**Kick-off: 300 mm wafer shipping box**

Wafer makers need a reusable, front-opening box that carries 25 silicon wafers of 300 mm to chip factories and docks straight onto their load ports. We plan 100,000 a year. It is a middle-priced product: cost matters, but clean, whole wafers matter more.

**Fixed by the factories** (SEMI M31, E57, E62, E47.1; heights from the port's datum, distances from the wafer axis)
- Wafers: 0.775 mm thick, 10 mm pitch, lowest seat at 44 mm. The robot needs a free radius of 152 mm for setting down and 153 mm for extraction.
- Three port pins, 12 mm across and 13 mm high: 80 forward and 115 to each side, and 120 behind. The box must find its place from 10 mm off.
- The port's clamp pulls down under the floor, on the centre line, 70 to 84 forward.
- Door: 365 x 307 mm, face 166 forward, centre 166.5 high. Two port keys (slots 14 x 5.3 mm, 129 to each side) turn 90 degrees with at most 1.7 N m; the end stops must bear 4.4 N m.
- The port seals on a flat rim from 369 x 311 to 387 x 329 mm.
- Hoist grip: 142 mm square, on top.
- Envelope: 426 wide, 345 deep, 344 high.

**Targets**
- Empty mass at most 5.6 kg.
- The hoist grip, and each hand grip alone, bears 170 N upward. They come off by hand for the carton.
- Wafers can be counted through the shut box, and are touched only at their edges.
- It ships on its back. A packed drop from 76 cm leaves every wafer whole and in its slot.
- Air freight: cabin pressure falls 250 mbar in 20 minutes, and no dust may enter.
- Transit at -20 to 60 °C; washing in deionised water at 60 °C.

The maker is a clean-room plastics moulder. Its moulds run without release agent, and clean-room labour is short.

---

## What the brief asks of the structure

At the mass limit a full box is 5.6 + 3.2 = 8.8 kg, or 86 N, so 170 N on one grip is about twice its weight. The robot wants wafers lying loose on open shelves. Transit wants them gripped, on edge, through knocks. Closing the door must turn the first state into the second.

Metal sheds particles and grease gives off vapour, so springs, latches and joints are all plastic and run dry.

## Choices weighed

| Question | Option | Outcome |
|---|---|---|
| Shelves | Part of the shell | Lost. The core leaves forward, and the curved front wall of a centring dish would lock it in |
| | Separate supports, slid in | Chosen. Each shelf is drawn sideways |
| Wafers in transit | Pressed against the shelves | Lost. The rims rub with every vibration |
| | Lifted into V seats by the door | Chosen. About 4 mm clear of the shelf below and 3 mm of the one above |
| Latch drive | Pinion and racks | Lost. To clear a 14 mm key the pinion needs about 10 mm radius: a 10 mm lever, 16 mm of stroke and no dwell |
| | Cam with two tracks | Chosen. 8 mm of stroke in 70 degrees is a mean lever of 6.5 mm, with a dwell at each end |
| Door seal | Solid cord | Lost. At 1 N/mm, 1.26 m of cord needs about 1,300 N, or 325 N a bolt. Up a 0.4 slope, 325 x 0.4 x 2 x 6.5 mm = 1.7 N m a key before friction |
| | Thin lip, bent back | Chosen |
| Pin grooves | Cut in the shell's own plastic | Lost. Clear PC scuffs on steel pins |
| | Moulded-in blocks | Chosen. A stiffer plastic meets the pins, and the mould places the blocks by their grooves |

## Moving 25 wafers off their shelves

Each shelf is a shallow dish that touches only the wafer's rim. Its sloped wall starts at radius 151 and centres the wafer within 1 mm.

Inside the door stands a retainer with a pair of fingers for each wafer. Their V seats are 5 mm deep, and the long lower flank passes 1.6 mm under the resting wafer. As the door closes, the wafer rides up that flank and back into two columns of V notches in the rear wall: about 4 mm up and 3.5 mm back. When the door opens, the notches' 60 degree lower flanks slide it down again.

A finger is about 31 mm long, 8.8 wide and 1.6 thick on average. Its stiffness is 3 x 2,350 x 3.0 / 31³ = 0.7 N/mm. Bent 3 mm, a pair presses with a little over 4 N, more than three times the wafer's 1.25 N. Friction on the flanks and creep of the bent PC eat into this, so the force left after weeks at 60 °C must be worked out and tested. A rib in the door stops each seat after 4.5 mm of travel.

## Latching with 1.7 N m

Each key turns one cam, which drives one bar up and one down. Four bolts, 22 wide and 4 thick, enter pockets in the frame by about 6 mm. Their noses slope 1.6 mm over the last 4 mm and draw the door onto its seal. The 10 degree dwells keep the bolts from driving the cam back, and a plastic leaf clicks into the cam's rim.

The track ends are the stops. If one bar pin takes all 4.4 N m at 23 mm, it sees 191 N on a 6.15 mm lever. The hollow 6.1 mm pin has a section modulus of 21.6 mm³, so the stress is 54 MPa. That is too near acetal's yield of about 65 MPa, so the bars are PEEK, which yields near 95.

The seal's lip stands 3.6 mm proud of the door and the gap to the frame's shoulder is 2 mm, so it bends back 1.6.

## Landing, lifting and breathing

The three grooves are radial, with 90 degree flanks and a half-mouth of 14.3 mm. A pin 10 mm off centre still has its tip inside. A lip under the floor takes the port's clamp, and a ledge along each side serves conveyors.

The hoist flange has ribbed feet that slide under rails on the roof. Two tabs snap behind catches and are pinched to let go. Each handle slides onto two hooked rails, which take the lift; its snap hooks only stop it from sliding off.

The box holds about 25 litres, so the climb drives out 25 x 0.25 / 20 = 0.3 l/min. Two filters, estimated at 0.5 l/min each at 10 mbar, cover that. Each is a cartridge held by a nut, so it can be replaced whole.

## Pieces, materials and what moulding asks

| Piece | Material | Process and its demand |
|---|---|---|
| Shell | PC, clear | Injection moulded over the V blocks. 4 mm walls; core out through the doorway, with lifters behind the supports' catches; slides for roof, underside and sides |
| Supports (2) | PC | Injection moulded; shelves taper along the pull |
| V blocks (3), caps (3) | PBT-GF30 | Injection moulded; hollow, with close ribs that prop the cap against the shell's melt |
| Hoist flange, handles (2) | PC | Injection moulded; ribs in place of thick sections |
| Door, covers (2) | PC, clear | Injection moulded; slides for the door's windows, none for the covers |
| Retainer | PC | Injection moulded; 1 mm of steel between seats |
| Cams (2), detents (2) | Acetal | Injection moulded; the cams run dry on PC and PEEK, but also on the detents. Acetal wears on acetal, so the detents need another plastic |
| Latch bars (4) | PEEK | Injection moulded |
| Gasket | FKM | Compression moulded; parting line off the sealing side |
| Filter body, cap, nut (2 each) | PP | Injection moulded; cap welded ultrasonically |

Bought: two PTFE membrane discs, 25 x 0.2 mm, and two FKM O-rings, 16 x 2 mm.

At 100,000 a year, steel moulds with slides pay back through assembly by push and click. With no release agent, deep faces carry draft, mostly 0.6 degrees or more.

## Order of assembly

1. Press the caps onto the V blocks and mould the shell over them.
2. Weld each filter cap over its membrane, add the O-ring, and fit the filters with their nuts.
3. Slide both supports in from the front until they snap.
4. Lay the bars, cams and detents in the door and clip on the covers.
5. Press in the gasket and snap in the retainer.
6. Seat the door with its bolts drawn, then turn the keys.
7. Slide on the flange and handles.

## Check against the brief

The rear notches must change as said below, and the detents' plastic as said above. The model that follows still shows both as they were, and no mould for the shell, the supports, the retainer or the detents may be ordered until they are put right.

- **Slots:** met as drawn. 25 at 10 mm, first seat 44 mm high; the supports' height keys leave 0.1 mm of play each way.
- **Robot's free radii:** missed in part. At the rear notches, 152 mm is free from 2.25 to 6 mm above the seat, but 153 mm only from 4 to 4.85, hardly more than a wafer's thickness. This is the price of notches steep enough to return the wafers. The heights must be checked against the standard. The notches must then stand further back, by an amount to be worked out from those heights, and the retainer has to push each wafer further. Since the notches will also let go of the wafer further behind centre, the shelves' dishes must be shaped to bring it the rest of the way, and this return must be tested.
- **Port pins, 10 mm off:** positions met, 80 forward and 115 to each side, and 120 behind; sliding home to be tested.
- **Port clamp:** lip in the stated place; strength and fit to be tested.
- **Door size, face, height and key places:** met, 365 x 307 mm, 166 forward, centre 166.5 high, keys 129 to each side.
- **Keys:** 90 degrees met. The torque and the 4.4 N m stops are to be tested.
- **Port's sealing rim:** met, 9 mm wide all round. Finger notches in the sides would leave only 3.5 mm, so the rim has none, though fingers lose their hold there.
- **Hoist grip:** met, 142 mm square.
- **Envelope:** met, 395.5 wide, 340 deep and 336.8 high with handles and flange, within 426 x 345 x 344.
- **Empty mass:** met, 5.04 kg against 5.6.
- **170 N on each grip:** to be tested. The flange's feet should give about 2 mm, and more with creep, out of 7 mm of catch engagement.
- **Grips off by hand:** met in layout, with no tools; the release forces are to be tested.
- **Counting wafers:** met, through the clear shell and door.
- **Edge contact only:** met by the dishes, notches and V seats.
- **76 cm drop:** to be tested; this is the largest open risk. The packing must first be designed, and the load it lets through to the wafers worked out.
- **Air freight:** to be tested.
- **Transit and washing temperatures:** to be tested. Alkali and solvents craze PC and must stay out of the wash. Common FKM stiffens near -20 °C, so the gasket and O-rings need a low-temperature grade.
- **Cost and labour:** not costed; piece prices and assembly time are needed before moulds are ordered. The PEEK bars and the moulded-in blocks are the dear choices.

One more trade-off: the V blocks' glass fibre adds stiffness, but it may wear the port's pins and shed dust. The grooves lie outside the clean space, yet this needs a wear test.

design.py (build123d, millimetres) builds the pieces and their assembly, and ends with product, the parts list, where each made piece names the folder of its shop programs. Its other words: bodies: what moves as one, the first standing still; joins: how the copies of a body hold; joints: a tree, each at 0 in the pose drawn; after: joints that move first; holds_by: the pair that keeps a setting, or hand, or load; flexible: thin and springy; stops: copies that meet at the end of a range; followers: pushed along until they touch; order: each copy with the way it comes from, and how far; show: about six seconds of the product at work; comes_out: pulls right out; pushed: stays until it is moved on; bends: pressed aside as the other moves; carries: the load of its use; yearly: how many are made in a year; spec: the ratings, loads, sizes and flows of such a product. Part 1 of 2:

FILE: design.py
"""Front opening shipping box for 25 wafers of 300 mm."""
from functools import cache
from math import atan2, cos, degrees, radians, tan

from build123d import *


# The body's sizes are measured from the wafers' axis, level with the door's centre; x points to the door.
# A pair of sizes is a span (from, to); where it is drafted, it narrows toward the second.
WIDTH, DEPTH, HEIGHT = 395.5, 340, 336.8
MID, FRONT = 166.3, 166  # the door's centre over the floor, and its face
REAR, DATUM = FRONT - DEPTH, -166.5
WALL, RIB, DRAFT, PLAY, GRIP = 4, 2.5, 0.6, 0.2, 0.2
CUT, KEEP = Mode.SUBTRACT, Mode.INTERSECT

# Shell
PLAN = [(-161, 47, 12), (-147.5, 56, 4), (-142, 68.5, 2), (REAR, 73, 9), (REAR, 123, 16), (-82, 139, 15),
        (-34, 161, 20), (81, 163, 10), (104, 175, 15), (FRONT, 176.5, 0)]  # x, y, corner radius
BULGE, EDGE_R = -166, 8
FLOOR_Z, FLOOR_SLOPE, ROOF_Z, ROOF_SLOPE = -148.5, 2, 144.5, 1.5  # outside, at the frame
ROOF_STEP_X, ROOF_STEP = (50, 58), 1.5
IN_SIDE, IN_FLARE, IN_ROOF, IN_FLOOR = 160, 174, 134, -136  # where ribs are rooted in the walls
OPENING, FLARE = (369, 311, 23), 5  # inner edge of the frame's seal zone, SEMI M31
FRAME_X, SHOULDER, LIP_X, LIP = 138, 142, 163, 9
FRAME_Y, FRAME_Z = OPENING[0] / 2, OPENING[1] / 2
TOE_Y, FRAME_RIB_Z = (150, 184), -82
SILL_PAD_Y, SILL_PAD_W = (60, 100), 4
LUG_Y, LUG_Z, FRAME_PAD_Z, LUG_GUSSET_X, LUG_GUSSET_Z = 193, 24, (110, 131), 108, (-15, 0, 15)
POCKET_X, POCKET_W, POCKET_Z, COLLAR_W = 153.5, 28, (153, 164), 48
SKIRT_X, SKIRT_Y, SKIRT_Z, SKIRT_WINDOW = -122, 134, DATUM + 1, ((54, 71), (-155, -147))
LEDGE_X, LEDGE_R, LEDGE_T, LEDGE_HOLE = (-86, 161), (35, 12), 4, (0, 189, 11)
GUSSETS = [(-78, 138, 179, -137), (45, 161, 187, -141), (150, 175, 188, -148)]  # x, root y, tip y, top z
RAIL_X, RAIL_Y, RAIL_LIP, FOOT_Z, FOOT_T = (56, -19), 106, 7, 141.5, 4
STOP_X, STOP_Y = (55.5, 47), (55, 96)
TRACK_X, TRACK_Y, TRACK_H, ROOF_RIB_X, ROOF_RIB_Y = (-112, 72), 43, 2, 128, 9
FLANGE_CATCH_X, FLANGE_CATCH_Y, FLANGE_CATCH_H = -46, 17, 8
BRACKET_X, BRACKET_Y, BRACKET_Z, BRACKET_T = 24, 184, 61, 3
GUIDE_REAR, GUIDE_Y, GUIDE_Z, GUIDE_LEAD = -27, (166.5, 170.5), (52, 57), 3
CLIP_X, CLIP_Z, CLIP_W = 40, (-25, 25), 19
SLIDEWAY_X, SLIDEWAY_Y, SLIDEWAY_Z, SLIDEWAY_MID, SLIDEWAY_H, SLIDEWAY_LEAN = (-48, 93), (152, 167), 123.5, -1.5, 5, 30
SUPPORT_CATCH_Y, SUPPORT_CATCH_Z, SUPPORT_CATCH_T = 162, (-58, 62), 3
SUPPORT_KEYS, SUPPORT_KEY_Z = [((-122, -94), 128.5), ((81, 93), 159.5)], (0.5, 3.5)  # span of x, tip y
SENSING_PADS, SENSING_D, SENSING_RIB = [(-120, 33), (-120, 50), (-120, 75), (20, 25), (115, 70)], 13, 1.5
HOLD_X, HOLD_Y, HOLD_Z, HOLD_RIB_Y = (70, 84), 17, (DATUM + 3, DATUM + 7.5), 82  # lip for the port's clamp

# Wafer slots, SEMI M31. The shut door pushes each wafer 3.5 back and 4 up into the notches, clear of its shelves;
# when it opens, the notches' steep flanks slide the wafer down again, to within 1 of the axis.
# Midway between two shelves, where the robot carries the wafer, notches and supports leave a radius of 153 free,
# but the notches do so over only 0.85 of height: they must still be moved further back.
SLOTS, PITCH, FIRST_SEAT, LIFT = 25, 10, DATUM + 44, 4.5
REAR_STOP_R, REAR_STOP_ANGLE, REAR_STOP_Y, REAR_STOP_FLANK = 153.3, 24, (56, 68), 60
REAR_STOP_RISE = LIFT + 1.5  # the lower flank starts under the wafer's seat
SUPPORT_X, SUPPORT_Z, SUPPORT_T, SUPPORT_GAP = (-101, 92), 122.65, 2.2, 1
DRAIN_HOLE_X, DRAIN_HOLE_Z = (62, 69), (-98, 102)
RUNNER_Z, DRAIN_Z = (-118, -38, 42, 112), range(-98, 103, 40)
SHELF_T, SHELF_Y, SHELF_DRAFT, SHELF_SEAT = 3.5, (164, 125.5), 0.8, 0.6
SHELF_EDGE = [(-62, 125.5, 20), (-25, 138, 20), (35, 138, 20), (70, 125.5, 20), (90, 125.5, 4), (91, 165)]
DISH_R, DISH_SAG = 151, 1.6

# Kinematic coupling, SEMI E57
PINS, PIN_INSET = [(80, -115), (80, 115), (-120, 0)], 14
BLOCK, BLOCK_T, BLOCK_TOPS, APEX = (76, 44, 15), 4, (-146, -146, -140), DATUM + 14.5
GROOVE, BLOCK_RIM, BLOCK_CAP_T, BLOCK_PIN_PITCH, BLOCK_PIN_D = (58, 38), 2, 2, 42, 3
BLOCK_RIBS, BLOCK_RIB_PITCH, BLOCK_PIN_GRIP = 8, 6, 0.04

# Breather filter, changed as a whole cartridge
FILTER_AT, FILTER_D, FILTER_H, FILTER_THREAD, FILTER_BORE, NUT_H = (-140, 91), 30, 7, 10, 4.5, 20
FILTER_NECK, FILTER_CAP_T, WELD_BEAD = 11, 1.5, (0.2, 1.2)  # the bead's interference and depth
MEMBRANE_D, MEMBRANE_Z, MEMBRANE_OPEN = 25, (4, 4.2), 21
ORING_BORE, ORING_CORD, ORING_GROOVE = 16, 2, 1.5
VENTS, VENT_CIRCLE, VENT_D = 6, 13, 4

# Robotic flange, SEMI E47.1
FLANGE, FLANGE_CORNER, FLANGE_RIM, FLANGE_T, NOTCH = 142, 14, 8, 3.5, 5
FLANGE_Z = HEIGHT - MID - FLANGE_RIM
NOTCHES = {0: (-30, 0, 50), 90: (-30, 0), 180: (0, 50), 270: (0,)}  # side: places along it
CONE_R, CONE_H, FLANGE_PAD, FLANGE_DIMPLES = 22, 14, 64, [(29, 15), (38, 0)]
RIDGES = [(0, 50, 63), (120, 62, 88), (-120, 62, 88)]  # direction, from and to radius
LEG_X, LEG_Y = (-43, 52), (46.5, 50.5)
BRACE_X, BRACE_Z, FOOT_RIB_X = (-26, -14, 0, 14, 28, 42), (144, 147), range(-14, 43, 7)
TAB_X, TAB_Z, TAB_T, TAB_BARB = -62, (156, 139), 2, 1.6

# Handle
HANDLE_X, HANDLE_Y, HANDLE_Z = (BRACKET_X, -31), (162.6, WIDTH / 2), (-104, 84)
HANDLE_BEVEL, HOOD_DROP, HANDLE_R = (0, 180), 14, 10
HAND_X, HAND_Y, HAND_Z = -1, (166.2, 181), 48.5
FLUTE_X, FLUTE_PITCH, FLUTE_W, GRIP_FLUTES, HEEL_FLUTES = 19, 7.3, 5, 3, 7
ARM_X, ARM_Y, ARM_TOP, ARM_RISE = 96, 187, -64, 5
ARM_BACK = [(BRACKET_X, HANDLE_Y[0]), (79, 163.6), (99, 174)]
THUMB_X, DIMPLE_X, DIMPLE_Z = (55, 90), (29, 77), (-74, -83, -92)

# The door's pieces have x across, y up, and z outward from its inner face. Outline, keys and pins: SEMI E62.
DOOR, DOOR_T, DOOR_WALL, COVER_T = (365, 307, 21), 22, 3, 2.5
COVER_Z, CEILING = DOOR_T - COVER_T, DOOR_T - DOOR_WALL
KEY, KEY_SLOT, KEY_TURN = 129, (5.3, 14), 90
REGISTER, REGISTER_D, REGISTER_DEEP, REGISTER_BOSS, SUCTION_R = (70, 105), 9.4, 19, 16, 27
CHANNEL_X, CHANNEL_Y = 47, 133
PANEL, PANELS, PANEL_PITCH, PANEL_PIP = (64, 26, 7), 4, 59, (26, 7, 6)  # the pips: x, y, diameter
CROSS_RIBS = [(23, 84), (62, 112)]  # y, outer end
BAR_RIB_Y, COVER_POST_X = (62, 88, 112), 108
HEEL_SADDLE_Y, COVER_REST_X, COVER_REST_Y = 29, (60, 108, 155), (20, 62, 112)
HOOK_Y, HOOK_X, HOOK_W, HOOK_Z, BARB = (-100, -46, 46, 100), 88, 12, 9.5, 0.9  # rim and post hooks in line
WINDOW_W, WINDOW_Z = HOOK_W + 1, (HOOK_Z - 4, HOOK_Z + PLAY)
COVER_BOX_X, COVER_BOX_Y = (150, 167), [(62, 88), (112, 143)]
GASKET_IN, GASKET_FOOT, GASKET_LIP, GASKET_BARB = 7.5, (2.4, 3), (5, 3.6), 0.25
CAM_R, CAM_RIM, CAM_Z, HUB_R, HUB_WALL, CAM_RING_R = 38, 3.5, (13, 15.5, 17.5), 12.5, 2, 27
LOBE_R, LOBE_AT, LOBE_ANGLE = 20, 22, 85
PIN_R, THROW, STROKE, DWELL = 3, 31, 8, 10
BAR_W, BAR_Z, BAR_END, RECESS_END = 30, (5.5, 12.8), 145, 132
BOLT_W, BOLT_T, BOLT_END = 22, 4, 160.5
DETENT_ANGLE, DETENT_R, DETENT_ARM, DETENT_T, DETENT_POST = 140, 41.5, 24, 1.5, (3, 10)
NOTCH_R, NOTCH_DEEP, PRELOAD = 10, 2.1, 0.5
RETAINER_X, RETAINER_Y, RETAINER_LIP_Z = (43, 46.5), (130, 132.5), 2
RETAINER_RIB_Y, STAPLE_Z, STAPLE_WINDOW_Z = range(-120, 121, 30), -7, (-4.5, -1.5)
FINGER_Y, FINGER_T, FINGER_Z, FINGER_TRAVEL = (-6.5, 2.5), (1.1, 2.1), 4, 4.5
SEAT_X, SEAT_W, SEAT_Z, SEAT_BACK, SEAT_DEEP, SEAT_CROWN = 10, 9, -1.6, 0.6, 5, 25


def level(z):
    return Plane.XY.offset(z)


def side(y):
    return Plane.XZ.offset(-y)


def end(x):
    return Plane.YZ.offset(x)


def span(middle, size):
    return middle - size / 2, middle + size / 2


def grown(sizes, by):
    return min(sizes) - by, max(sizes) + by


def floor_z(x):
    return FLOOR_Z + (FRAME_X - x) * tan(radians(FLOOR_SLOPE))


def roof_z(x):
    return ROOF_Z - (FRAME_X - x) * tan(radians(ROOF_SLOPE)) - ROOF_STEP * (x < ROOF_STEP_X[1])


def rounded(size, by=0, mode=Mode.ADD):
    """Sketches a rectangle (width, height, corner radius), grown all round."""
    return RectangleRounded(size[0] + 2 * by, size[1] + 2 * by, size[2] + by, mode=mode)


def stand(sketch, plane, height, taper, mode):
    """Stands a drafted extrusion of the sketch on a plane."""
    form = plane * extrude(sketch, height, taper=taper, mode=Mode.PRIVATE)
    return form if mode == Mode.PRIVATE else add(form, mode=mode)


def pad(x, y, z, draw, mode=Mode.ADD, r=0, taper=DRAFT):
    """A rectangular pad or pocket over three spans, drafted along the axis in which its steel draws."""
    k, spans, axes = "xyz".index(draw), (x, y, z), [a.direction for a in (Axis.X, Axis.Y, Axis.Z)]
    start, stop = spans[k]
    with BuildSketch() as base:
        Rectangle(*(abs(b - a) for a, b in (spans[k - 2], spans[k - 1])))
        if r:
            fillet(base.vertices(), r)
    middle = Vector([start if i == k else sum(s) / 2 for i, s in enumerate(spans)])
    return stand(base.sketch, Plane(middle, axes[k - 2], axes[k] * (stop - start)), abs(stop - start), taper, mode)


def prism(plane, points, amount, mode=Mode.ADD, both=False, taper=0):
    """Extrudes a polygon; a third number at a point is that corner's radius."""
    with BuildSketch(plane) as base:
        Polygon(*[p[:2] for p in points], align=None)
        for u, v, r in (p for p in points if len(p) == 3):
            fillet(base.vertices().sort_by_distance((u, v, 0))[0], r)
    return extrude(base.sketch, amount, dir=plane.z_dir, both=both, taper=taper, mode=mode)


def peg(x, y, z, d, mode=Mode.ADD, taper=DRAFT):
    """A round boss or hole over a span of z."""
    with BuildSketch() as base:
        Circle(d / 2)
    return stand(base.sketch, Plane((x, y, z[0]), (1, 0, 0), (0, 0, z[1] - z[0])), abs(z[1] - z[0]), taper, mode)


def hexagon(z, flats, mode=Mode.ADD):
    """A hexagonal boss over a span of z."""
    with BuildSketch() as base:
        RegularPolygon(flats / 2, 6, major_radius=False, rotation=30)
    return stand(base.sketch, Plane((0, 0, z[0]), (1, 0, 0), (0, 0, z[1] - z[0])), abs(z[1] - z[0]), DRAFT, mode)


BLOCK_PLACES = [Pos(x, y, z) * Rot(Z=degrees(atan2(y, x))) * Pos(-PIN_INSET) for (x, y), z in zip(PINS, BLOCK_TOPS)]
FILTER_PLACES = [Pos(FILTER_AT[0], s * FILTER_AT[1], floor_z(FILTER_AT[0])) * Rot(Y=FLOOR_SLOPE) * Pos(Z=WALL) for s in (-1, 1)]


@cache
def plan_outline(inset):
    with BuildSketch() as outline:
        corners = PLAN + [(x, -y, r) for x, y, r in reversed(PLAN)]
        with BuildLine():
            Polyline(*[c[:2] for c in reversed(corners)])
            ThreePointArc(corners[0][:2], (BULGE, 0), corners[-1][:2])
        make_face()
        for x, y, r in (c for c in corners if c[2]):
            fillet(outline.vertices().sort_by_distance((x, y, 0))[0], r)
        if inset:
            offset(amount=-inset)
    return outline.sketch


@cache
def hull(inset=0):
    """The shell's outer form, or the room inside it."""
    back, front = REAR - 1, SHOULDER - 1 + inset
    low, high = ROOF_STEP_X
    with BuildPart() as form:
        extrude(plan_outline(inset), MID, both=True)
        prism(Plane.XZ, [(back, floor_z(back) + inset), (front, floor_z(front) + inset), (front, roof_z(front) - inset),
                         (high, roof_z(high) - inset, 20 - inset), (low, roof_z(low) - inset, 20 + inset),
                         (back, roof_z(back) - inset)], WIDTH, KEEP, both=True)
        walls = [f for f in form.faces() if abs(f.normal_at().Z) < 0.01 and f.center().X < front - 1]
        lids = {e for f in form.faces() if abs(f.normal_at().Z) > 0.5 for e in f.edges()}
        fillet([e for f in walls for e in f.edges() if e in lids], EDGE_R - inset)
    return form.part


@cache
def doorway():
    with BuildSketch() as mouth:
        rounded(OPENING)
    return stand(mouth.sketch, -end(FRONT), FRONT - SHOULDER, FLARE, Mode.PRIVATE)


@cache
def undercroft():
    """The room between the two skirts."""
    with BuildPart() as room:
        line = [(x, y - RIB) for x, y, r in PLAN[4:-1]] + [(LIP_X - 1, PLAN[-1][1] - RIB)]
        prism(level(-MID), [(x, -y) for x, y in line] + line[::-1], 30, taper=1)
    return room.part


def handle_guides(play=0, rear=GUIDE_REAR):
    """Two hooked rails on the side wall, with tapered noses."""
    run = (BRACKET_X + 1, rear + GUIDE_LEAD)
    with BuildPart() as guides:
        pad(run, grown((IN_SIDE - 1, GUIDE_Y[1]), play), grown((GUIDE_Z[1], BRACKET_Z), play), "x")
        pad(run, grown(GUIDE_Y, play), grown((GUIDE_Z[0], BRACKET_Z), play), "x")
        extrude(guides.faces().sort_by(Axis.X)[0], GUIDE_LEAD, taper=17)
        mirror(about=Plane.XY)
    return guides.part


def dovetail(z):
    """The leaning face of a slideway, from its tip into the wall."""
    tip, root = SLIDEWAY_Y
    return [(tip, z), (root, z + (root - tip) * tan(radians(SLIDEWAY_LEAN)))]


def skirt_window():
    return pad(SKIRT_WINDOW[0], (IN_SIDE + 6, IN_SIDE - 2), SKIRT_WINDOW[1], "y", Mode.PRIVATE, taper=3)


def door_frame():
    """One half of the frame, still solid."""
    edge = FRAME_Z + LIP
    with BuildPart() as frame:
        for x, by in ((FRAME_X - 0.3, -14), (FRAME_X, 1.3), (LIP_X - 0.5, 3.3), (LIP_X, LIP), (FRONT, LIP)):
            with BuildSketch(end(x)):
                rounded(OPENING, by)
        loft(ruled=True)
        split(bisect_by=Plane.ZX)
        # Collar in front of the latch pocket
        pad((POCKET_X, FRONT - 1), span(KEY, COLLAR_W), (FRAME_Z, edge), "z")
        pad((POCKET_X + 3, LIP_X - 0.6), span(KEY, COLLAR_W - 2 * RIB), (edge, FRAME_Z + RIB), "z", CUT)
        # Framed pad near the corner, and the lug at mid height; the lip before them stays whole for the port's seal
        for z, y in ((FRAME_PAD_Z, LUG_Y - 2), ((-LUG_Z, LUG_Z), LUG_Y)):
            pad((SHOULDER + 1, LIP_X - 2), (FRAME_Y, y), z, "y", r=3)
            pad((SHOULDER + 3, LIP_X - 4), (y, FRAME_Y + 2), grown(z, -2), "y", CUT, r=1)
        split(bisect_by=Plane.XY)
        mirror(about=Plane.XY)
        # Hood over the upper pocket, and the square toe at the lower corner
        pad((POCKET_X + RIB, FRAME_X + 1), span(KEY, POCKET_W + 7), (FRAME_Z - 1, POCKET_Z[1] + 3), "x", r=2)
        pad((FRONT, LIP_X), TOE_Y, (-edge, FLOOR_Z), "x", taper=0)
        pad((SHOULDER, LIP_X - 6), (FRAME_Y, LUG_Y - 4), span(FRAME_RIB_Z, RIB), "y")
    return frame.part


def ledge():
    """Skirt and conveyor ledge under the side wall."""
    (back, front), root, tip, low = LEDGE_X, PLAN[4][1], WIDTH / 2, SKIRT_Z
    with BuildPart() as part:
        extrude(level(low) * plan_outline(0), IN_FLOOR + EDGE_R - low, dir=(0, 0, 1))
        pad((SKIRT_X, front), (root, WIDTH), (low, 0), "z", KEEP, taper=0)
        with BuildPart():
            prism(level(low), [(SKIRT_X, root), (front, root), (front, tip, LEDGE_R[1]), (back, tip, LEDGE_R[0]), (SKIRT_X, SKIRT_Y)], LEDGE_T)
            prism(Plane.YZ, [(root, low), (tip + 1, low), (tip + 1, low + LEDGE_T - 1), (root, low + LEDGE_T)], DEPTH, KEEP, both=True)
        for x, heel, toe, top in GUSSETS:
            with BuildPart():
                prism(end(x), [(heel, low + 2), (toe, low + 2), (heel, top)], RIB, both=True)
                pad(span(x, RIB), (heel, toe), (low, 0), "y", KEEP)
        peg(*LEDGE_HOLE[:2], (low, low + LEDGE_T), LEDGE_HOLE[2], CUT, 2)
        add([undercroft(), skirt_window()], mode=CUT)
    return part.part


def clamp_room():
    return pad((HOLD_X[0] - 1, HOLD_X[1]), span(0, 2 * HOLD_Y), (HOLD_Z[1], IN_FLOOR), "x", Mode.PRIVATE, r=2)


def hold_down():
    """A pocket under the floor, open to the rear: the load port's clamp hooks its lip. Ribs lead the pull to the frame and the front grooves."""
    (back, front), (low, top), y = HOLD_X, HOLD_Z, HOLD_Y + RIB
    with BuildPart() as part:
        pad((back, front + RIB), (-y, y), (low, IN_FLOOR), "z", taper=-DRAFT)
        pad((front, front + RIB), span(0, 2 * HOLD_RIB_Y), (low, IN_FLOOR), "z", taper=-DRAFT)
        for s in (-1, 1):
            pad((front, FRAME_X + 1), (s * HOLD_Y, s * y), (low, IN_FLOOR), "z", taper=-DRAFT)
            prism(Plane.YZ, [(s * 2 * y, low), (s * (HOLD_RIB_Y + 1), low), (s * (HOLD_RIB_Y + 1), APEX + 1)], FRONT, CUT)
        prism(Plane.XZ, [(front + 20, low), (FRAME_X + 2, low), (FRAME_X + 2, -FRAME_Z)], WIDTH, CUT, both=True)
        add(clamp_room(), mode=CUT)
        prism(Plane.XZ, [(back - 1, top - 3), (back + 6, top + 0.5), (back - 1, top + 0.5)], HOLD_Y - 2, CUT, both=True)
    return part.part


def side_bracket():
    with BuildPart() as part:
        for z in span(0, 2 * BRACKET_Z - BRACKET_T):
            pad((BRACKET_X + 1, FRONT - 1), (IN_SIDE, LUG_Y), span(z, BRACKET_T), "y")
        prism(Plane.XY, [(0, 0), (FRONT, 0), (FRONT, LUG_Y + 1), (BRACKET_X, BRACKET_Y - 0.5)], MID, KEEP, both=True)
        prism(Plane.XY, [(BRACKET_X, IN_SIDE), (BRACKET_X + BRACKET_T, IN_SIDE), (BRACKET_X + RIB, BRACKET_Y),
                         (BRACKET_X, BRACKET_Y)], BRACKET_Z - 1, both=True)
        for z in CLIP_Z:  # bridges that take the handle's hooks
            pad((BRACKET_X + 1, CLIP_X), (IN_SIDE, GUIDE_Y[0] + RIB), span(z, CLIP_W + 2 * RIB), "y")
            pad((BRACKET_X - 1, CLIP_X + 1), (IN_SIDE - 1, GUIDE_Y[0]), span(z, CLIP_W), "x", CUT)
        for z in LUG_GUSSET_Z:
            with BuildPart():
                prism(level(z), [(LUG_GUSSET_X, IN_FLARE), (FRAME_X + 1, IN_FLARE), (FRAME_X + 1, FRAME_Y + 1)], RIB, both=True)
                pad((0, FRONT), (IN_FLARE, LUG_Y), span(z, 2), "y", KEEP)
        add(handle_guides())
    return part.part


def roof_rail():
    top, (back, front), x, y = FOOT_Z + FOOT_T + PLAY, TRACK_X, FLANGE_CATCH_X, FLANGE_CATCH_Y + PLAY / 2
    with BuildPart() as part:
        # Rail and stop, both hooked over the flange's foot
        pad(RAIL_X, (RAIL_Y - RAIL_LIP, RAIL_Y + 4.5), (IN_ROOF, top + WALL), "x", r=2)
        pad(STOP_X, STOP_Y, (IN_ROOF, top + 3), "x", r=2)
        pad((RAIL_X[1] - 1, LEG_X[1]), (LEG_Y[1], RAIL_Y + 1), (0, top + 0.8), "x", CUT)
        prism(Plane.XZ, [(RAIL_X[0] - 6, top + WALL + 1), (RAIL_X[0] + 1, top + WALL + 1), (RAIL_X[0] + 1, top + WALL - 6)], WIDTH, CUT, both=True)
        # Low ribs that guide the flange's legs and stiffen the roof
        with BuildPart():
            pad(TRACK_X, span(TRACK_Y, RIB), (IN_ROOF, MID), "z")
            pad((front - RIB, front), (-1, TRACK_Y), (IN_ROOF, MID), "z")
            pad((front - 1, ROOF_RIB_X), span(ROOF_RIB_Y, RIB), (IN_ROOF, MID), "z")
            prism(Plane.XZ, [(back, 0), (ROOF_RIB_X, 0), (ROOF_RIB_X, roof_z(ROOF_RIB_X) + 1),
                             (front, roof_z(front) + TRACK_H), (back, roof_z(back) + 1)], WIDTH, KEEP, both=True)
        # Catch for the flange's tab
        prism(level(roof_z(x) - 1), [(x - 7, y + 3.5), (x - 7, y + 2), (x - 3, y), (x, y), (x, y + 3.5)], FLANGE_CATCH_H + 1, taper=DRAFT)
    return part.part


def rear_stop(inset=0):
    """A column of V notches with rounded sides, whose flanks are tangent to the wafers' rims; or the room that cores it out from behind."""
    angle, (a, b) = radians(REAR_STOP_ANGLE), grown(REAR_STOP_Y, -inset / 2)
    inner, outer = (y * tan(angle) - (REAR_STOP_R + inset) / cos(angle) for y in (a, b))
    tooth = REAR_STOP_RISE / tan(radians(REAR_STOP_FLANK)) / cos(angle)
    notches = [Pos(Z=FIRST_SEAT + LIFT + k * PITCH) for k in range(-1, SLOTS + 1)]
    places = [place for notch in notches for place in (notch * Pos(tooth, 0, -REAR_STOP_RISE), notch)]
    with BuildSketch() as section:
        Polygon((inner - 9, a - 2), (inner, a), (outer, b), (inner - 9, b + 2), align=None)
        fillet(section.vertices().sort_by(Axis.X)[2:], 2)
    with BuildPart() as stop:  # it starts and ends in a notch, where it runs out into the wall at full thickness
        loft([place * section.sketch for place in places[1:]], ruled=True)
    return stop.part


def inner_ribs():
    rear, front, catch = *grown(SUPPORT_X, PLAY / 2), SUPPORT_CATCH_Y
    with BuildPart() as part:
        # The support slides between two leaning ribs as far as a step, and two keys set its height.
        # Its flared front edge snaps behind two catches; pulling the middle shelves inward frees it.
        prism(end(SLIDEWAY_X[0]), dovetail(SLIDEWAY_Z) + dovetail(SLIDEWAY_Z + SLIDEWAY_H)[::-1], SLIDEWAY_X[1] - SLIDEWAY_X[0], taper=0.5)
        mirror(about=level(SLIDEWAY_MID))
        pad((rear - 20, rear), (SUPPORT_KEYS[0][1] + 0.5, IN_SIDE), span(SLIDEWAY_MID, 2 * SLIDEWAY_Z), "x")
        for x, y in SUPPORT_KEYS:
            pad(x, (y, y + 10), SUPPORT_KEY_Z, "x")
        for z in SUPPORT_CATCH_Z:
            prism(level(z), [(front + PLAY, IN_FLARE), (front + PLAY, catch), (front + 3, catch + PLAY), (front + 9, IN_FLARE)], SUPPORT_CATCH_T / 2, both=True)
        add(rear_stop())
        add(hull(WALL / 2), mode=KEEP)
    return part.part


def shell_form():
    """The shell before the V blocks take their room in its collars."""
    sill = -DOOR[1] / 2 - PLAY
    with BuildPart() as shell:
        add([hull(), hold_down()])
        for feature in (door_frame(), ledge(), side_bracket(), roof_rail()):
            add([feature, feature.mirror(Plane.XZ)])
        for place in BLOCK_PLACES:  # collars that close round and under the V blocks' flanges
            with BuildSketch(Plane(place * Pos(Z=-BLOCK_T - 1.8))):
                rounded(BLOCK, RIB)
            extrude(amount=BLOCK_T + 5, taper=-1)
        with BuildSketch(level(DATUM + 2)):  # sensing pads: a ring round a cross
            with Locations(*[(x, s * y) for x, y in SENSING_PADS for s in (-1, 1)]):
                Circle(SENSING_D / 2)
                Circle(SENSING_D / 2 - SENSING_RIB, mode=CUT)
                for turn in (0, 90):
                    Rectangle(SENSING_D - SENSING_RIB, SENSING_RIB, rotation=turn)
        extrude(amount=IN_FLOOR - DATUM - 3, taper=-0.5)
        add([hull(WALL), doorway()], mode=CUT)
        with BuildPart():  # level pads on the sill: the unlatched door stands on them
            for y in SILL_PAD_Y:
                prism(side(y), [(SHOULDER, sill + 0.25), (FRONT - 4, sill), (FRONT - 0.5, -FRAME_Z), (SHOULDER, -FRAME_Z)], SILL_PAD_W / 2, both=True)
            mirror(about=Plane.XZ)
        with BuildPart(mode=CUT):  # the upper latch pockets open to the rear and the lower ones downward
            pad((FRAME_X - 2, POCKET_X), span(KEY, POCKET_W), POCKET_Z, "x")
            prism(side(KEY), [(SHOULDER + 2, -MID), (POCKET_X + PLAY, -MID), (POCKET_X, -POCKET_Z[0]), (SHOULDER + 3, -POCKET_Z[0])], POCKET_W / 2, both=True)
            mirror(about=Plane.XZ)
        add([place * hexagon((-WALL - 1, 1), FILTER_NECK + 2 * PLAY, Mode.PRIVATE) for place in FILTER_PLACES], mode=CUT)
        for feature, mode in ((inner_ribs(), Mode.ADD), (rear_stop(WALL), CUT)):
            add([feature, feature.mirror(Plane.XZ)], mode=mode)
    return shell.part


def make_shell():
    """Moulded over the V blocks. Its origin is level with their apexes, so that it shrinks along the grooves."""
    with BuildPart() as shell:
        with Locations((0, 0, -APEX)):
            add(shell_form())
            add(capped_blocks(), mode=CUT)
    return shell.part


@cache
def make_right_support():
    seats = [(0, 0, FIRST_SEAT + k * PITCH) for k in range(SLOTS)]
    (root, tip), back = SHELF_Y, WALL + SUPPORT_GAP
    with BuildPart() as shelf:
        pad(span(0, DEPTH), (root, tip - 1), span(-SHELF_SEAT, SHELF_T), "y", taper=SHELF_DRAFT)
        prism(Plane.XY, [(REAR, tip), *SHELF_EDGE, (REAR, root + 1)], PITCH, KEEP, both=True)
        with BuildSketch(Plane.XZ):  # a shallow dish carries the wafer by its rim alone; its sloped wall centres it and keeps it from sliding out
            with BuildLine():
                TangentArc((0, -DISH_SAG), (DISH_R, 0), tangent=(1, 0))
                Polyline((DISH_R, 0), (DISH_R + 2, 2), (0, 2), (0, -DISH_SAG))
            make_face()
        revolve(axis=Axis.Z, mode=CUT)
        extrude(plan_outline(back + 1), PITCH, both=True, mode=KEEP)
        split(bisect_by=end(SUPPORT_X[0]))
    with BuildPart() as support:
        extrude(plan_outline(back) - plan_outline(back + SUPPORT_T), MID, both=True)
        for z in RUNNER_Z:  # runners hold the panel off the wall, so that wash water gets through behind it
            extrude(level(z) * (plan_outline(WALL + PLAY / 2) - plan_outline(back + 1)), 0.75, both=True)
        pad(SUPPORT_X, (root + WALL, tip - WALL), (-MID, MID), "y", KEEP, taper=0)
        edge = [(tip - WALL, SUPPORT_Z - 0.4), *dovetail(SUPPORT_Z)]
        prism(end(SUPPORT_X[0]), [(y, 2 * SLIDEWAY_MID - z) for y, z in edge] + edge[::-1], DEPTH, KEEP, taper=-0.5)
        with BuildPart(mode=CUT):  # a groove that cores out the root of each shelf; keyways; drains
            with Locations(*[Pos(seat) * Pos(Z=-SHELF_SEAT) for seat in seats]):
                Box(DEPTH, WIDTH, 2)
            extrude(plan_outline(back + 0.6), MID, both=True, mode=CUT)
            for x, y in SUPPORT_KEYS:
                pad(grown(x, 0.5), (y - 6, y + 10), grown(SUPPORT_KEY_Z, PLAY / 2), "x")
            for x, places in ((DRAIN_HOLE_X, DRAIN_HOLE_Z), (span(SUPPORT_X[0], 8), DRAIN_Z)):
                for z in places:
                    pad(x, SHELF_Y, span(z, 5), "y")
        add([shelf.part.translate(seat, transform=True) for seat in seats])
    return support.part


def make_left_support():
    return make_right_support().mirror(Plane.XZ)


def vee(apex):
    return prism(Plane.YZ, [(-20, apex - 20), (20, apex - 20), (0, apex)], BLOCK[0], Mode.PRIVATE, both=True)


def block_form(top):
    """The outside of a capped V block, hanging from its top face."""
    with BuildPart() as form:
        with BuildSketch():
            rounded(BLOCK)
        extrude(amount=-BLOCK_T, taper=1)
        pad(span(0, GROOVE[0]), span(0, GROOVE[1]), (0, -MID - top), "z", r=4)
        add(vee(APEX - top), mode=CUT)
    return form.part


def capped_blocks():
    return [place * block_form(top) for place, top in zip(BLOCK_PLACES, BLOCK_TOPS)]


def make_v_block(top=BLOCK_TOPS[0]):
    """Hollow; close ribs back the flanks and prop the cap against the shell's melt."""
    apex = APEX - top
    with BuildPart() as block:
        add(block_form(top))
        with BuildPart(mode=CUT):
            with BuildSketch():
                RectangleRounded(GROOVE[0] - 2 * RIB, GROOVE[1] - 2 * RIB, 1)
                with GridLocations(BLOCK_RIB_PITCH, 0, BLOCK_RIBS, 1):
                    Rectangle(1.4, BLOCK[1], mode=CUT)
            extrude(amount=3 - MID - top, taper=DRAFT)
            add(vee(apex + 3.5), mode=CUT)
        with BuildSketch():
            rounded(BLOCK, -BLOCK_RIM)
        extrude(amount=-BLOCK_CAP_T, mode=CUT)
        for x in span(0, BLOCK_PIN_PITCH):
            peg(x, 0, (apex + 1.5, 0), BLOCK_PIN_D + BLOCK_PIN_GRIP, taper=0)
    return block.part


def make_rear_v_block():
    """Taller, since the floor rises toward the rear."""
    return make_v_block(BLOCK_TOPS[2])


def make_block_cap():
    """Keeps the shell's melt out of the block."""
    with BuildPart() as cap:
        with BuildSketch():
            rounded(BLOCK, -BLOCK_RIM)
            with GridLocations(BLOCK_PIN_PITCH, 0, 2, 1):
                Circle(BLOCK_PIN_D / 2, mode=CUT)
        extrude(amount=-BLOCK_CAP_T)
    return cap.part


def flange_outline(z, inset=0):
    with BuildSketch(level(z)) as outline:
        Rectangle(FLANGE - 2 * inset, FLANGE - 2 * inset)
        chamfer(outline.vertices(), FLANGE_CORNER - 0.6 * inset)
        with Locations(*[Rot(Z=a) * Pos(FLANGE / 2, v) for a, places in NOTCHES.items() for v in places]):
            RegularPolygon(NOTCH + 1.4 * inset, 4, mode=CUT)
    return outline.sketch


def centring_grooves():
    section = [(-7, FLANGE_Z - 1), (7, FLANGE_Z - 1), (0, FLANGE_Z + 5, 2)]
    return [Rot(Z=angle) * prism(end(start), section, stop - start, Mode.PRIVATE) for angle, start, stop in RIDGES]


def tab_room():
    """The room that parts the flange's tabs from its plate."""
    return pad((BRACE_X[0] - 1.3, -FLANGE), span(0, 2 * FLANGE_CATCH_Y + 6), (TAB_Z[0], FLANGE_Z), "x", Mode.PRIVATE, taper=-DRAFT)


def make_flange():
    top, floor = FLANGE_Z + FLANGE_RIM, FLANGE_Z + FLANGE_T
    with BuildPart() as flange:
        form = extrude(flange_outline(FLANGE_Z), FLANGE_RIM, taper=1)
        extrude(flange_outline(floor, RIB), FLANGE_RIM, taper=-1, mode=CUT)
        for angle, start, stop in RIDGES:  # hollow ridges over three centring grooves
            plane = Plane(Rot(Z=angle) * end(start).location)
            prism(plane.offset(-RIB), [(-8, floor - 1), (8, floor - 1), (0, top + 0.5, 4)], stop - start + 2 * RIB)
        add(centring_grooves(), mode=CUT)
        add(form, mode=KEEP)
        pad(span(0, FLANGE_PAD), span(0, FLANGE_PAD), (floor + 1, floor - 0.5), "z", CUT, r=3)
        with BuildSketch(Plane.XZ):
            mouth, tip = floor + 1, floor + 1 - CONE_H
            Polygon((0, tip - 3), (CONE_R - CONE_H + 1.5, tip - 3), (CONE_R + 1.5, FLANGE_Z + 1.5), (CONE_R + 1, mouth), (0, mouth), align=None)
        revolve(axis=Axis.Z)
        for x, y in FLANGE_DIMPLES:
            peg(x, y, (floor, floor - 1.2), 2.5, CUT)
        with BuildPart():  # legs and feet, trimmed to the roof
            prism(Plane.YZ, [(LEG_Y[0] + 0.1, IN_ROOF), (LEG_Y[1] - 0.5, IN_ROOF),
                             (LEG_Y[1], FLANGE_Z), (LEG_Y[0] - 0.3, FLANGE_Z)], FLANGE, both=True)
            pad(LEG_X, (0, FLANGE), (FLANGE_Z, IN_ROOF), "z", KEEP)
            prism(side(LEG_Y[0] + 1), [(RAIL_X[1], FOOT_Z + 1.2), (LEG_X[1], FOOT_Z + 0.5), (LEG_X[1], FOOT_Z + FOOT_T + 1),
                                       (RAIL_X[1], FOOT_Z + FOOT_T + 1.7)], LEG_Y[0] + 1 - RAIL_Y, taper=1)
            for x in BRACE_X:  # braces from leg to leg, arched over the catches' way, carry the feet's bending across
                with BuildPart():
                    pad(span(x, 3), (-1, LEG_Y[0] + 1), (FLANGE_Z, BRACE_Z[0]), "z")
                    prism(Plane.YZ, [(-2, 0), (-2, BRACE_Z[1]), (FLANGE_CATCH_Y + 8, BRACE_Z[1], 20), (LEG_Y[0], BRACE_Z[0] - 1)], FLANGE, CUT, both=True)
            for x in FOOT_RIB_X:
                pad(span(x, 3), (LEG_Y[0] + 1, RAIL_Y - 1), (FOOT_Z + 2.5, IN_ROOF), "z")
            pad((RAIL_X[1] + 2, ROOF_STEP_X[0] - 4), (RAIL_Y - RIB, RAIL_Y - 0.3), (FOOT_Z + 2.5, IN_ROOF), "z")
            x, y, root = FLANGE_CATCH_X, FLANGE_CATCH_Y, BRACE_X[0]  # two barbed tabs reach rearward, and are pinched together to let go
            pad(span(root, 3), (-1, y), (FLANGE_Z, TAB_Z[1]), "z")
            prism(level(TAB_Z[0]), [(TAB_X, y), (TAB_X, y - TAB_T), (root, y - TAB_T), (root, y), (x + 6, y), (x + 1, y + TAB_BARB), (x, y + TAB_BARB), (x, y)],
                  TAB_Z[1] - TAB_Z[0], taper=DRAFT)
            add(hull(), mode=CUT)
            mirror(about=Plane.XZ)
        peg(0, 0, (mouth, tip), 2 * CONE_R, CUT, 45)
        add(tab_room(), mode=CUT)
    return flange.part


def handle_form(inset=0):
    (front, back), (root, out), (low, high) = HANDLE_X, HANDLE_Y, HANDLE_Z
    back, out, low, high = back + inset, out - inset, low + inset, high - inset
    with BuildPart() as form:
        prism(end(front), [(root - 10, low - 1), (out, low), (out, high - HOOD_DROP), (root - 10, high + 4)], back - front, taper=1)
        prism(Plane.XY, [(back, HANDLE_BEVEL[1] - inset / 2), (HANDLE_BEVEL[0] + inset / 3, out), (back, out)], MID, CUT, both=True)
        pad((back, front + inset), (root - 10, WIDTH), (-MID, MID), "y", KEEP)
        fillet([e for e in form.edges() if e.center().X < front - 1 and e.center().Y > root], HANDLE_R - inset)
        split(bisect_by=side(root - inset), keep=Keep.BOTTOM)
    return form.part


def hood_room():
    """The hood is hollow from the front."""
    run = (HANDLE_X[1], HANDLE_X[0] + 1)
    with BuildPart() as room:
        add(handle_form(RIB))
        pad(run, (0, WIDTH), (-MID, HAND_Z - 1), "x", CUT)
        pad(run, (0, HAND_Y[1] + 3.3), (0, HAND_Z + 3.3), "x", CUT)
        pad((run[0], HAND_X + RIB), (0, WIDTH), (0, HAND_Z + 3.3), "x", CUT)
        pad(run, (0, GUIDE_Y[1] + 3.3), (0, BRACKET_Z + 3.3), "x", CUT)
    return room.part


def flutes():
    """The rooms between the handle's ribs."""
    out = HANDLE_Y[1] + 1
    with BuildPart() as rooms:
        for count, (low, high), floor in ((GRIP_FLUTES, (-HAND_Z, HAND_Z - 3.5), HAND_Y[1] + RIB),
                                          (HEEL_FLUTES, (HANDLE_Z[0] - 5, -HAND_Z - 2), HANDLE_Y[0] + 3)):
            with BuildSketch(side(out)):
                with Locations(*[(FLUTE_X - k * FLUTE_PITCH, (low + high) / 2) for k in range(count)]):
                    SlotOverall(high - low, FLUTE_W, rotation=90)
            extrude(amount=out - floor, taper=DRAFT)
        pad(grown(HANDLE_X, 2), (HANDLE_Y[0], GUIDE_Y[1] + 3), (-BRACKET_Z - 3, 1 - HAND_Z), "y", CUT)
    return rooms.part


def guide_slots():
    """The handle's slots for the rails, with flared mouths."""
    with BuildPart() as slots:
        for y, z in (((IN_SIDE - 1, GUIDE_Y[1]), GUIDE_Z[1]), (GUIDE_Y, GUIDE_Z[0])):
            pad((BRACKET_X, BRACKET_X - GUIDE_LEAD), grown(y, 1.5), grown((z, BRACKET_Z), 1.5), "x", taper=25)
        mirror(about=Plane.XY)
        add(handle_guides(PLAY, HANDLE_X[1] - GUIDE_LEAD - 2))
    return slots.part


def handle_arm(inset=0):
    low = HANDLE_Z[0] + 1 + inset
    with BuildPart() as arm:
        prism(side(HANDLE_Y[0]), [(BRACKET_X - 2 + inset, low), (ARM_X - inset, low + ARM_RISE, 6 - inset), (ARM_X - inset, ARM_TOP - inset, 6 - inset),
                                  (BRACKET_X - 2 + inset, ARM_TOP - inset)], HANDLE_Y[0] - ARM_Y + inset, taper=1)
        fillet(arm.edges().group_by(Axis.Y)[-1].sort_by(Axis.X)[1:], 3.5 - inset)
        y, z = ARM_Y - 1.4 * inset, ARM_TOP  # thumb rest
        prism(end(THUMB_X[0] - inset), [(y - 9, z), (y + 3, z - 10), (y + 3, z)], THUMB_X[1] - THUMB_X[0] + 3 * inset, CUT)
    return arm.part


@cache
def make_right_handle():
    (front, back), (root, out) = HANDLE_X, HANDLE_Y
    with BuildPart() as handle:
        add(handle_form())
        add(hood_room(), mode=CUT)
        # Room for the fingers, behind and under the grip
        pad((back - 1, front + 1), grown(HAND_Y, 0.6), span(0, 2 * HAND_Z + 1), "x", CUT)
        pad((back - 1, HAND_X), (HAND_Y[0], WIDTH), span(0, 2 * HAND_Z + 1), "x", CUT)
        add(handle_arm())
        add([handle_arm(RIB), flutes(), guide_slots()], mode=CUT)
        prism(Plane.XY, [(front, 0), *ARM_BACK, (ARM_BACK[-1][0], 0)], MID, CUT, both=True)
        with BuildSketch(side(ARM_Y)):
            with Locations(*[(x, z) for x in DIMPLE_X for z in DIMPLE_Z]):
                Circle(1.75)
        extrude(amount=0.8, mode=CUT)
        y = HAND_Y[0] - 0.1
        for z in CLIP_Z:  # hooks
            prism(level(z), [(front - 1, y - 2), (CLIP_X + 6, y - 1.6), (CLIP_X + 6, y - 0.6), (CLIP_X + 1.5, y + BARB), (CLIP_X + 0.3, y + BARB),
                             (CLIP_X + 0.3, y), (front - 1, y)], CLIP_W / 2 - 1, both=True)
    return handle.part


def make_left_handle():
    return make_right_handle().mirror(Plane.XZ)


def make_filter_body():
    """A cup for the membrane, on a hollow threaded stem; its hexagonal neck keeps it from turning in the floor."""
    groove = span(ORING_BORE / 2 + ORING_CORD / 2, 2.7)
    with BuildPart() as body:
        peg(0, 0, (0, FILTER_H), FILTER_D, taper=1)
        hexagon((0, -WALL / 2), FILTER_NECK)
        peg(0, 0, (0, -WALL - NUT_H), FILTER_THREAD, taper=0)
        peg(0, 0, (-WALL - NUT_H, FILTER_H), FILTER_BORE, CUT)
        peg(0, 0, (FILTER_H, MEMBRANE_Z[0]), MEMBRANE_D + 2 * PLAY, CUT, 0)
        peg(0, 0, (FILTER_H, MEMBRANE_Z[0] - 1), MEMBRANE_OPEN, CUT)
        with BuildSketch():
            Circle(groove[1])
            Circle(groove[0], mode=CUT)
        extrude(amount=ORING_GROOVE, taper=2, mode=CUT)
    return body.part


def make_filter_cap():
    """A grille with a shear joint: its bead melts into the cup's wall until the flange stops on the rim and the pilot pinches the membrane."""
    top, bore = FILTER_H + FILTER_CAP_T, MEMBRANE_D + 2 * PLAY
    with BuildPart() as cap:
        peg(0, 0, (top, FILTER_H), FILTER_D)
        peg(0, 0, (FILTER_H, FILTER_H - WELD_BEAD[1]), bore + 2 * WELD_BEAD[0])
        peg(0, 0, (FILTER_H, MEMBRANE_Z[1]), bore - PLAY)
        peg(0, 0, (MEMBRANE_Z[1], top - 2), MEMBRANE_OPEN, CUT)
        with BuildSketch(level(top)):
            with PolarLocations(VENT_CIRCLE / 2, VENTS):
                Circle(VENT_D / 2)
        extrude(amount=-top, mode=CUT)
    return cap.part


def make_filter_nut():
    """Draws the cup onto the floor; the O-ring's spring keeps it from shaking loose."""
    with BuildPart() as nut:
        hexagon((-WALL, -WALL - NUT_H), FILTER_THREAD + 6)
        peg(0, 0, (-WALL, -WALL - NUT_H), FILTER_THREAD, CUT, 0)
    return nut.part


def make_membrane():
    with BuildPart() as membrane:
        peg(0, 0, MEMBRANE_Z, MEMBRANE_D, taper=0)
    return membrane.part


def make_o_ring():
    with BuildPart() as ring:
        Torus((ORING_BORE + ORING_CORD) / 2, ORING_CORD / 2)
    return ring.part


def suction_land(by=0, mode=Mode.ADD):
    """Sketches the land round a registration hole on which the port's suction cup sits."""
    with Locations((REGISTER[0] - SUCTION_R, REGISTER[1])):
        SlotCenterToCenter(2 * SUCTION_R, 2 * (SUCTION_R + by), mode=mode)


def latch_bay(play=0):
    with BuildSketch(level(DOOR_T)) as bay:
        rounded(DOOR, -DOOR_WALL - play)
        split(bisect_by=end(CHANNEL_X + DOOR_WALL + play))
        suction_land(play, CUT)
    return bay.sketch


def rim_places(along_ends, along_side):
    """Places on the inner face of the door's rim, with x pointing into it."""
    return ([Pos(x, s * (DOOR[1] / 2 - DOOR_WALL)) * Rot(Z=90 * s) for x in along_ends for s in (-1, 1)]
            + [Pos(DOOR[0] / 2 - DOOR_WALL, y) for y in along_side])


POST_PLACES = [Pos(COVER_POST_X, y) * Rot(Z=180) for y in HOOK_Y]
HOOK_PLACES = rim_places([HOOK_X], HOOK_Y) + POST_PLACES
REST_PLACES = rim_places(COVER_REST_X, [s * y for y in COVER_REST_Y for s in (-1, 1)])
DETENT_PLACE = Pos(KEY) * Rot(Z=DETENT_ANGLE)
DETENT_ROOT = (DETENT_R, DETENT_ARM + 2 + DETENT_POST[1] / 2)


def door_hollows():
    """What is cored out of one half of the door from outside, less the ribs and posts that stand in it."""
    rim_x, rim_y = DOOR[0] / 2, DOOR[1] / 2
    saddles = {HEEL_SADDLE_Y: span(KEY, BAR_W + 16), **{y: (KEY - BAR_W / 2 - 4, rim_x) for y in BAR_RIB_Y}}
    post = pad((-PLAY, DOOR_WALL + PLAY), span(0, WINDOW_W + 6), (0, COVER_Z), "z", Mode.PRIVATE)
    post -= pad((-1, DOOR_WALL + 1), span(0, WINDOW_W), (COVER_Z, HOOK_Z + 4), "z", Mode.PRIVATE)
    rest = pad((-4, 1), span(0, 2), (0, COVER_Z), "z", Mode.PRIVATE)
    window = pad((-0.5, DOOR_WALL + 0.5), span(0, WINDOW_W), WINDOW_Z, "x", Mode.PRIVATE, taper=0)
    with BuildPart() as hollow:
        extrude(latch_bay(), -CEILING, taper=DRAFT)
        for s in (-1, 1):
            pad((1, CHANNEL_X + 0.5), (s * (CHANNEL_Y + DOOR_WALL), s * (rim_y - DOOR_WALL)), (DOOR_T, DOOR_WALL), "z")
        with BuildSketch():  # the step over the gasket's groove
            rounded(DOOR)
            rounded(DOOR, -GASKET_IN - GASKET_FOOT[0] / 2 - RIB, CUT)
        extrude(amount=BAR_Z[0] - PLAY, mode=CUT)
        for s in (-1, 1):
            for y, x in CROSS_RIBS:
                pad((CHANNEL_X + 1, x), span(s * y, 2), (0, COVER_Z), "z", CUT)
            for y, x in saddles.items():  # saddles that guide the latch bar
                with BuildPart(mode=CUT):
                    pad(x, span(s * y, 2), (0, BAR_Z[1] - 1), "z")
                    pad(span(KEY, BAR_W + 3 * PLAY), span(s * y, 4), (BAR_Z[1], BAR_Z[0] - PLAY), "z", CUT)
        add([place * post for place in POST_PLACES] + [place * rest for place in REST_PLACES], mode=CUT)
        with BuildPart(mode=CUT):  # the cam's journal
            peg(KEY, 0, (DOOR_WALL, 7), 2 * (HUB_R - HUB_WALL - PLAY))
            peg(KEY, 0, (7, DOOR_WALL), 2 * (HUB_R - 2 * HUB_WALL), CUT)
        with BuildSketch(level(DOOR_WALL)):
            with Locations(DETENT_PLACE * Pos(*DETENT_ROOT)):
                Rectangle(*DETENT_POST)
        extrude(amount=6, mode=CUT)
        peg(REGISTER[0], -REGISTER[1], (0, DOOR_T), REGISTER_BOSS, CUT)
        # Windows for the bolts and the cover's hooks
        for s in (-1, 1):
            pad(span(KEY, BOLT_W + 3 * PLAY), (s * (rim_y + 1), s * (rim_y - 4)), grown((BAR_Z[0], BAR_Z[0] + BOLT_T), PLAY), "y", taper=0)
        add([place * window for place in HOOK_PLACES])
    return hollow.part

def make_door():
    with BuildPart() as cradle:  # slotted ribs keep the retainer's rail upright; a long rib stops its seats before a wafer can leave its notches
        for y in RETAINER_RIB_Y:
            pad((PANEL[0] / 2 + 4, CHANNEL_X + 7), span(y, RIB), (CEILING, FINGER_Z + 3), "z")
        pad(RETAINER_X, span(0, DOOR[1]), (FINGER_Z, CEILING), "z", CUT)
        pad(span(SEAT_X, 2), span(0, SLOTS * PITCH), (CEILING, SEAT_BACK + FINGER_TRAVEL), "z")
    with BuildPart() as door:
        with BuildSketch(level(DOOR_T)):
            rounded(DOOR)
        extrude(amount=-DOOR_T, taper=DRAFT)
        hollows = door_hollows()
        add([hollows, Rot(Z=180) * hollows], mode=CUT)
        with BuildPart(mode=CUT):  # the channel for the wafers' front edges
            with BuildSketch():
                Rectangle(2 * CHANNEL_X, 2 * CHANNEL_Y)
                with PolarLocations(0, 2):
                    suction_land(-DOOR_WALL)
            extrude(amount=CEILING, taper=DRAFT)
            with BuildSketch(level(CEILING)):
                with GridLocations(0, PANEL_PITCH, 1, PANELS):
                    rounded(PANEL, DOOR_WALL)
            extrude(amount=-DOOR_WALL, taper=10, mode=CUT)
            for s in (-1, 1):
                peg(s * REGISTER[0], s * REGISTER[1], (DOOR_T, DOOR_T - REGISTER_DEEP - RIB), REGISTER_BOSS - 1, CUT)
                add(Rot(Z=90 - 90 * s) * cradle.part, mode=CUT)
        with BuildPart():  # a staple at each end of the channel takes the retainer's barb
            pad(span(0, WINDOW_W + 6), (CHANNEL_Y, CHANNEL_Y + RIB), (0, STAPLE_Z), "z")
            pad(span(0, WINDOW_W), (CHANNEL_Y - 1, CHANNEL_Y + RIB), STAPLE_WINDOW_Z, "y", CUT, taper=-DRAFT)
            mirror(about=Plane.XZ)
        with BuildPart(mode=CUT):  # sunk panels, each with two pips
            with BuildSketch(level(DOOR_T)):
                with GridLocations(0, PANEL_PITCH, 1, PANELS) as panels:
                    rounded(PANEL)
            extrude(amount=-DOOR_WALL, taper=10)
            for panel in panels.local_locations:
                for x in span(0, 2 * PANEL_PIP[0]):
                    peg(x, panel.position.Y + PANEL_PIP[1], (CEILING, CEILING + 1), PANEL_PIP[2], CUT)
        with BuildSketch(level(DOOR_T)):  # registration holes above, slots below
            for s in (-1, 1):
                with Locations((s * REGISTER[0], REGISTER[1])):
                    Circle(REGISTER_D / 2)
                with Locations((s * REGISTER[0], -REGISTER[1])):
                    SlotCenterToCenter(2, REGISTER_D, rotation=degrees(atan2(-REGISTER[1], s * REGISTER[0])))
        extrude(amount=-REGISTER_DEEP, taper=DRAFT, mode=CUT)
        with BuildSketch():  # the gasket's groove
            rounded(DOOR, -GASKET_IN + GASKET_FOOT[0] / 2)
            rounded(DOOR, -GASKET_IN - GASKET_FOOT[0] / 2, CUT)
        extrude(amount=GASKET_FOOT[1], mode=CUT)
    return door.part


def make_cover():
    edge = -1.5 * PLAY
    hook = prism(Plane.XZ, [(edge - 2, COVER_Z), (edge - 1.4, HOOK_Z - 2.6), (edge, HOOK_Z - 2.6), (edge + BARB, HOOK_Z - 0.6),
                            (edge + BARB, HOOK_Z), (edge + 0.1, HOOK_Z), (edge, COVER_Z)], HOOK_W / 2, both=True)
    with BuildPart() as cover:
        extrude(latch_bay(-edge), -COVER_T)
        with Locations(*HOOK_PLACES):
            add(hook)
        with BuildSketch(level(COVER_Z)):  # stiffening ribs, and the ring round the cam's hub
            with Locations((COVER_BOX_X[1] - 0.8, 0)):
                Rectangle(1.6, 2 * COVER_BOX_Y[1][1])
            for s in (-1, 1):
                with Locations(((CHANNEL_X + 5 + COVER_BOX_X[1]) / 2, s * (COVER_BOX_Y[1][1] - 0.8))):
                    Rectangle(COVER_BOX_X[1] - CHANNEL_X - 5, 1.6)
                for low, high in COVER_BOX_Y:
                    with Locations((sum(COVER_BOX_X) / 2, s * (low + high) / 2)):
                        Rectangle(COVER_BOX_X[1] - COVER_BOX_X[0], high - low)
                        Rectangle(COVER_BOX_X[1] - COVER_BOX_X[0] - 3.2, high - low - 3.2, mode=CUT)
            with Locations((KEY, 0)):
                Circle(HUB_R + 2)
                Circle(HUB_R + 2 * PLAY, mode=CUT)
        extrude(amount=CAM_Z[2] + 2 * PLAY - COVER_Z)
        with BuildSketch(level(DOOR_T)):
            with Locations((KEY, 0)):
                Rectangle(*KEY_SLOT)
            with Locations((REGISTER[0], -REGISTER[1])):
                Circle(REGISTER_BOSS / 2 + PLAY)
            with Locations(*[place * Pos(edge + DOOR_WALL / 2) for place in POST_PLACES]):  # a blade frees the hooks through these
                Rectangle(DOOR_WALL, WINDOW_W)
        extrude(amount=-COVER_T, mode=CUT)
    return cover.part
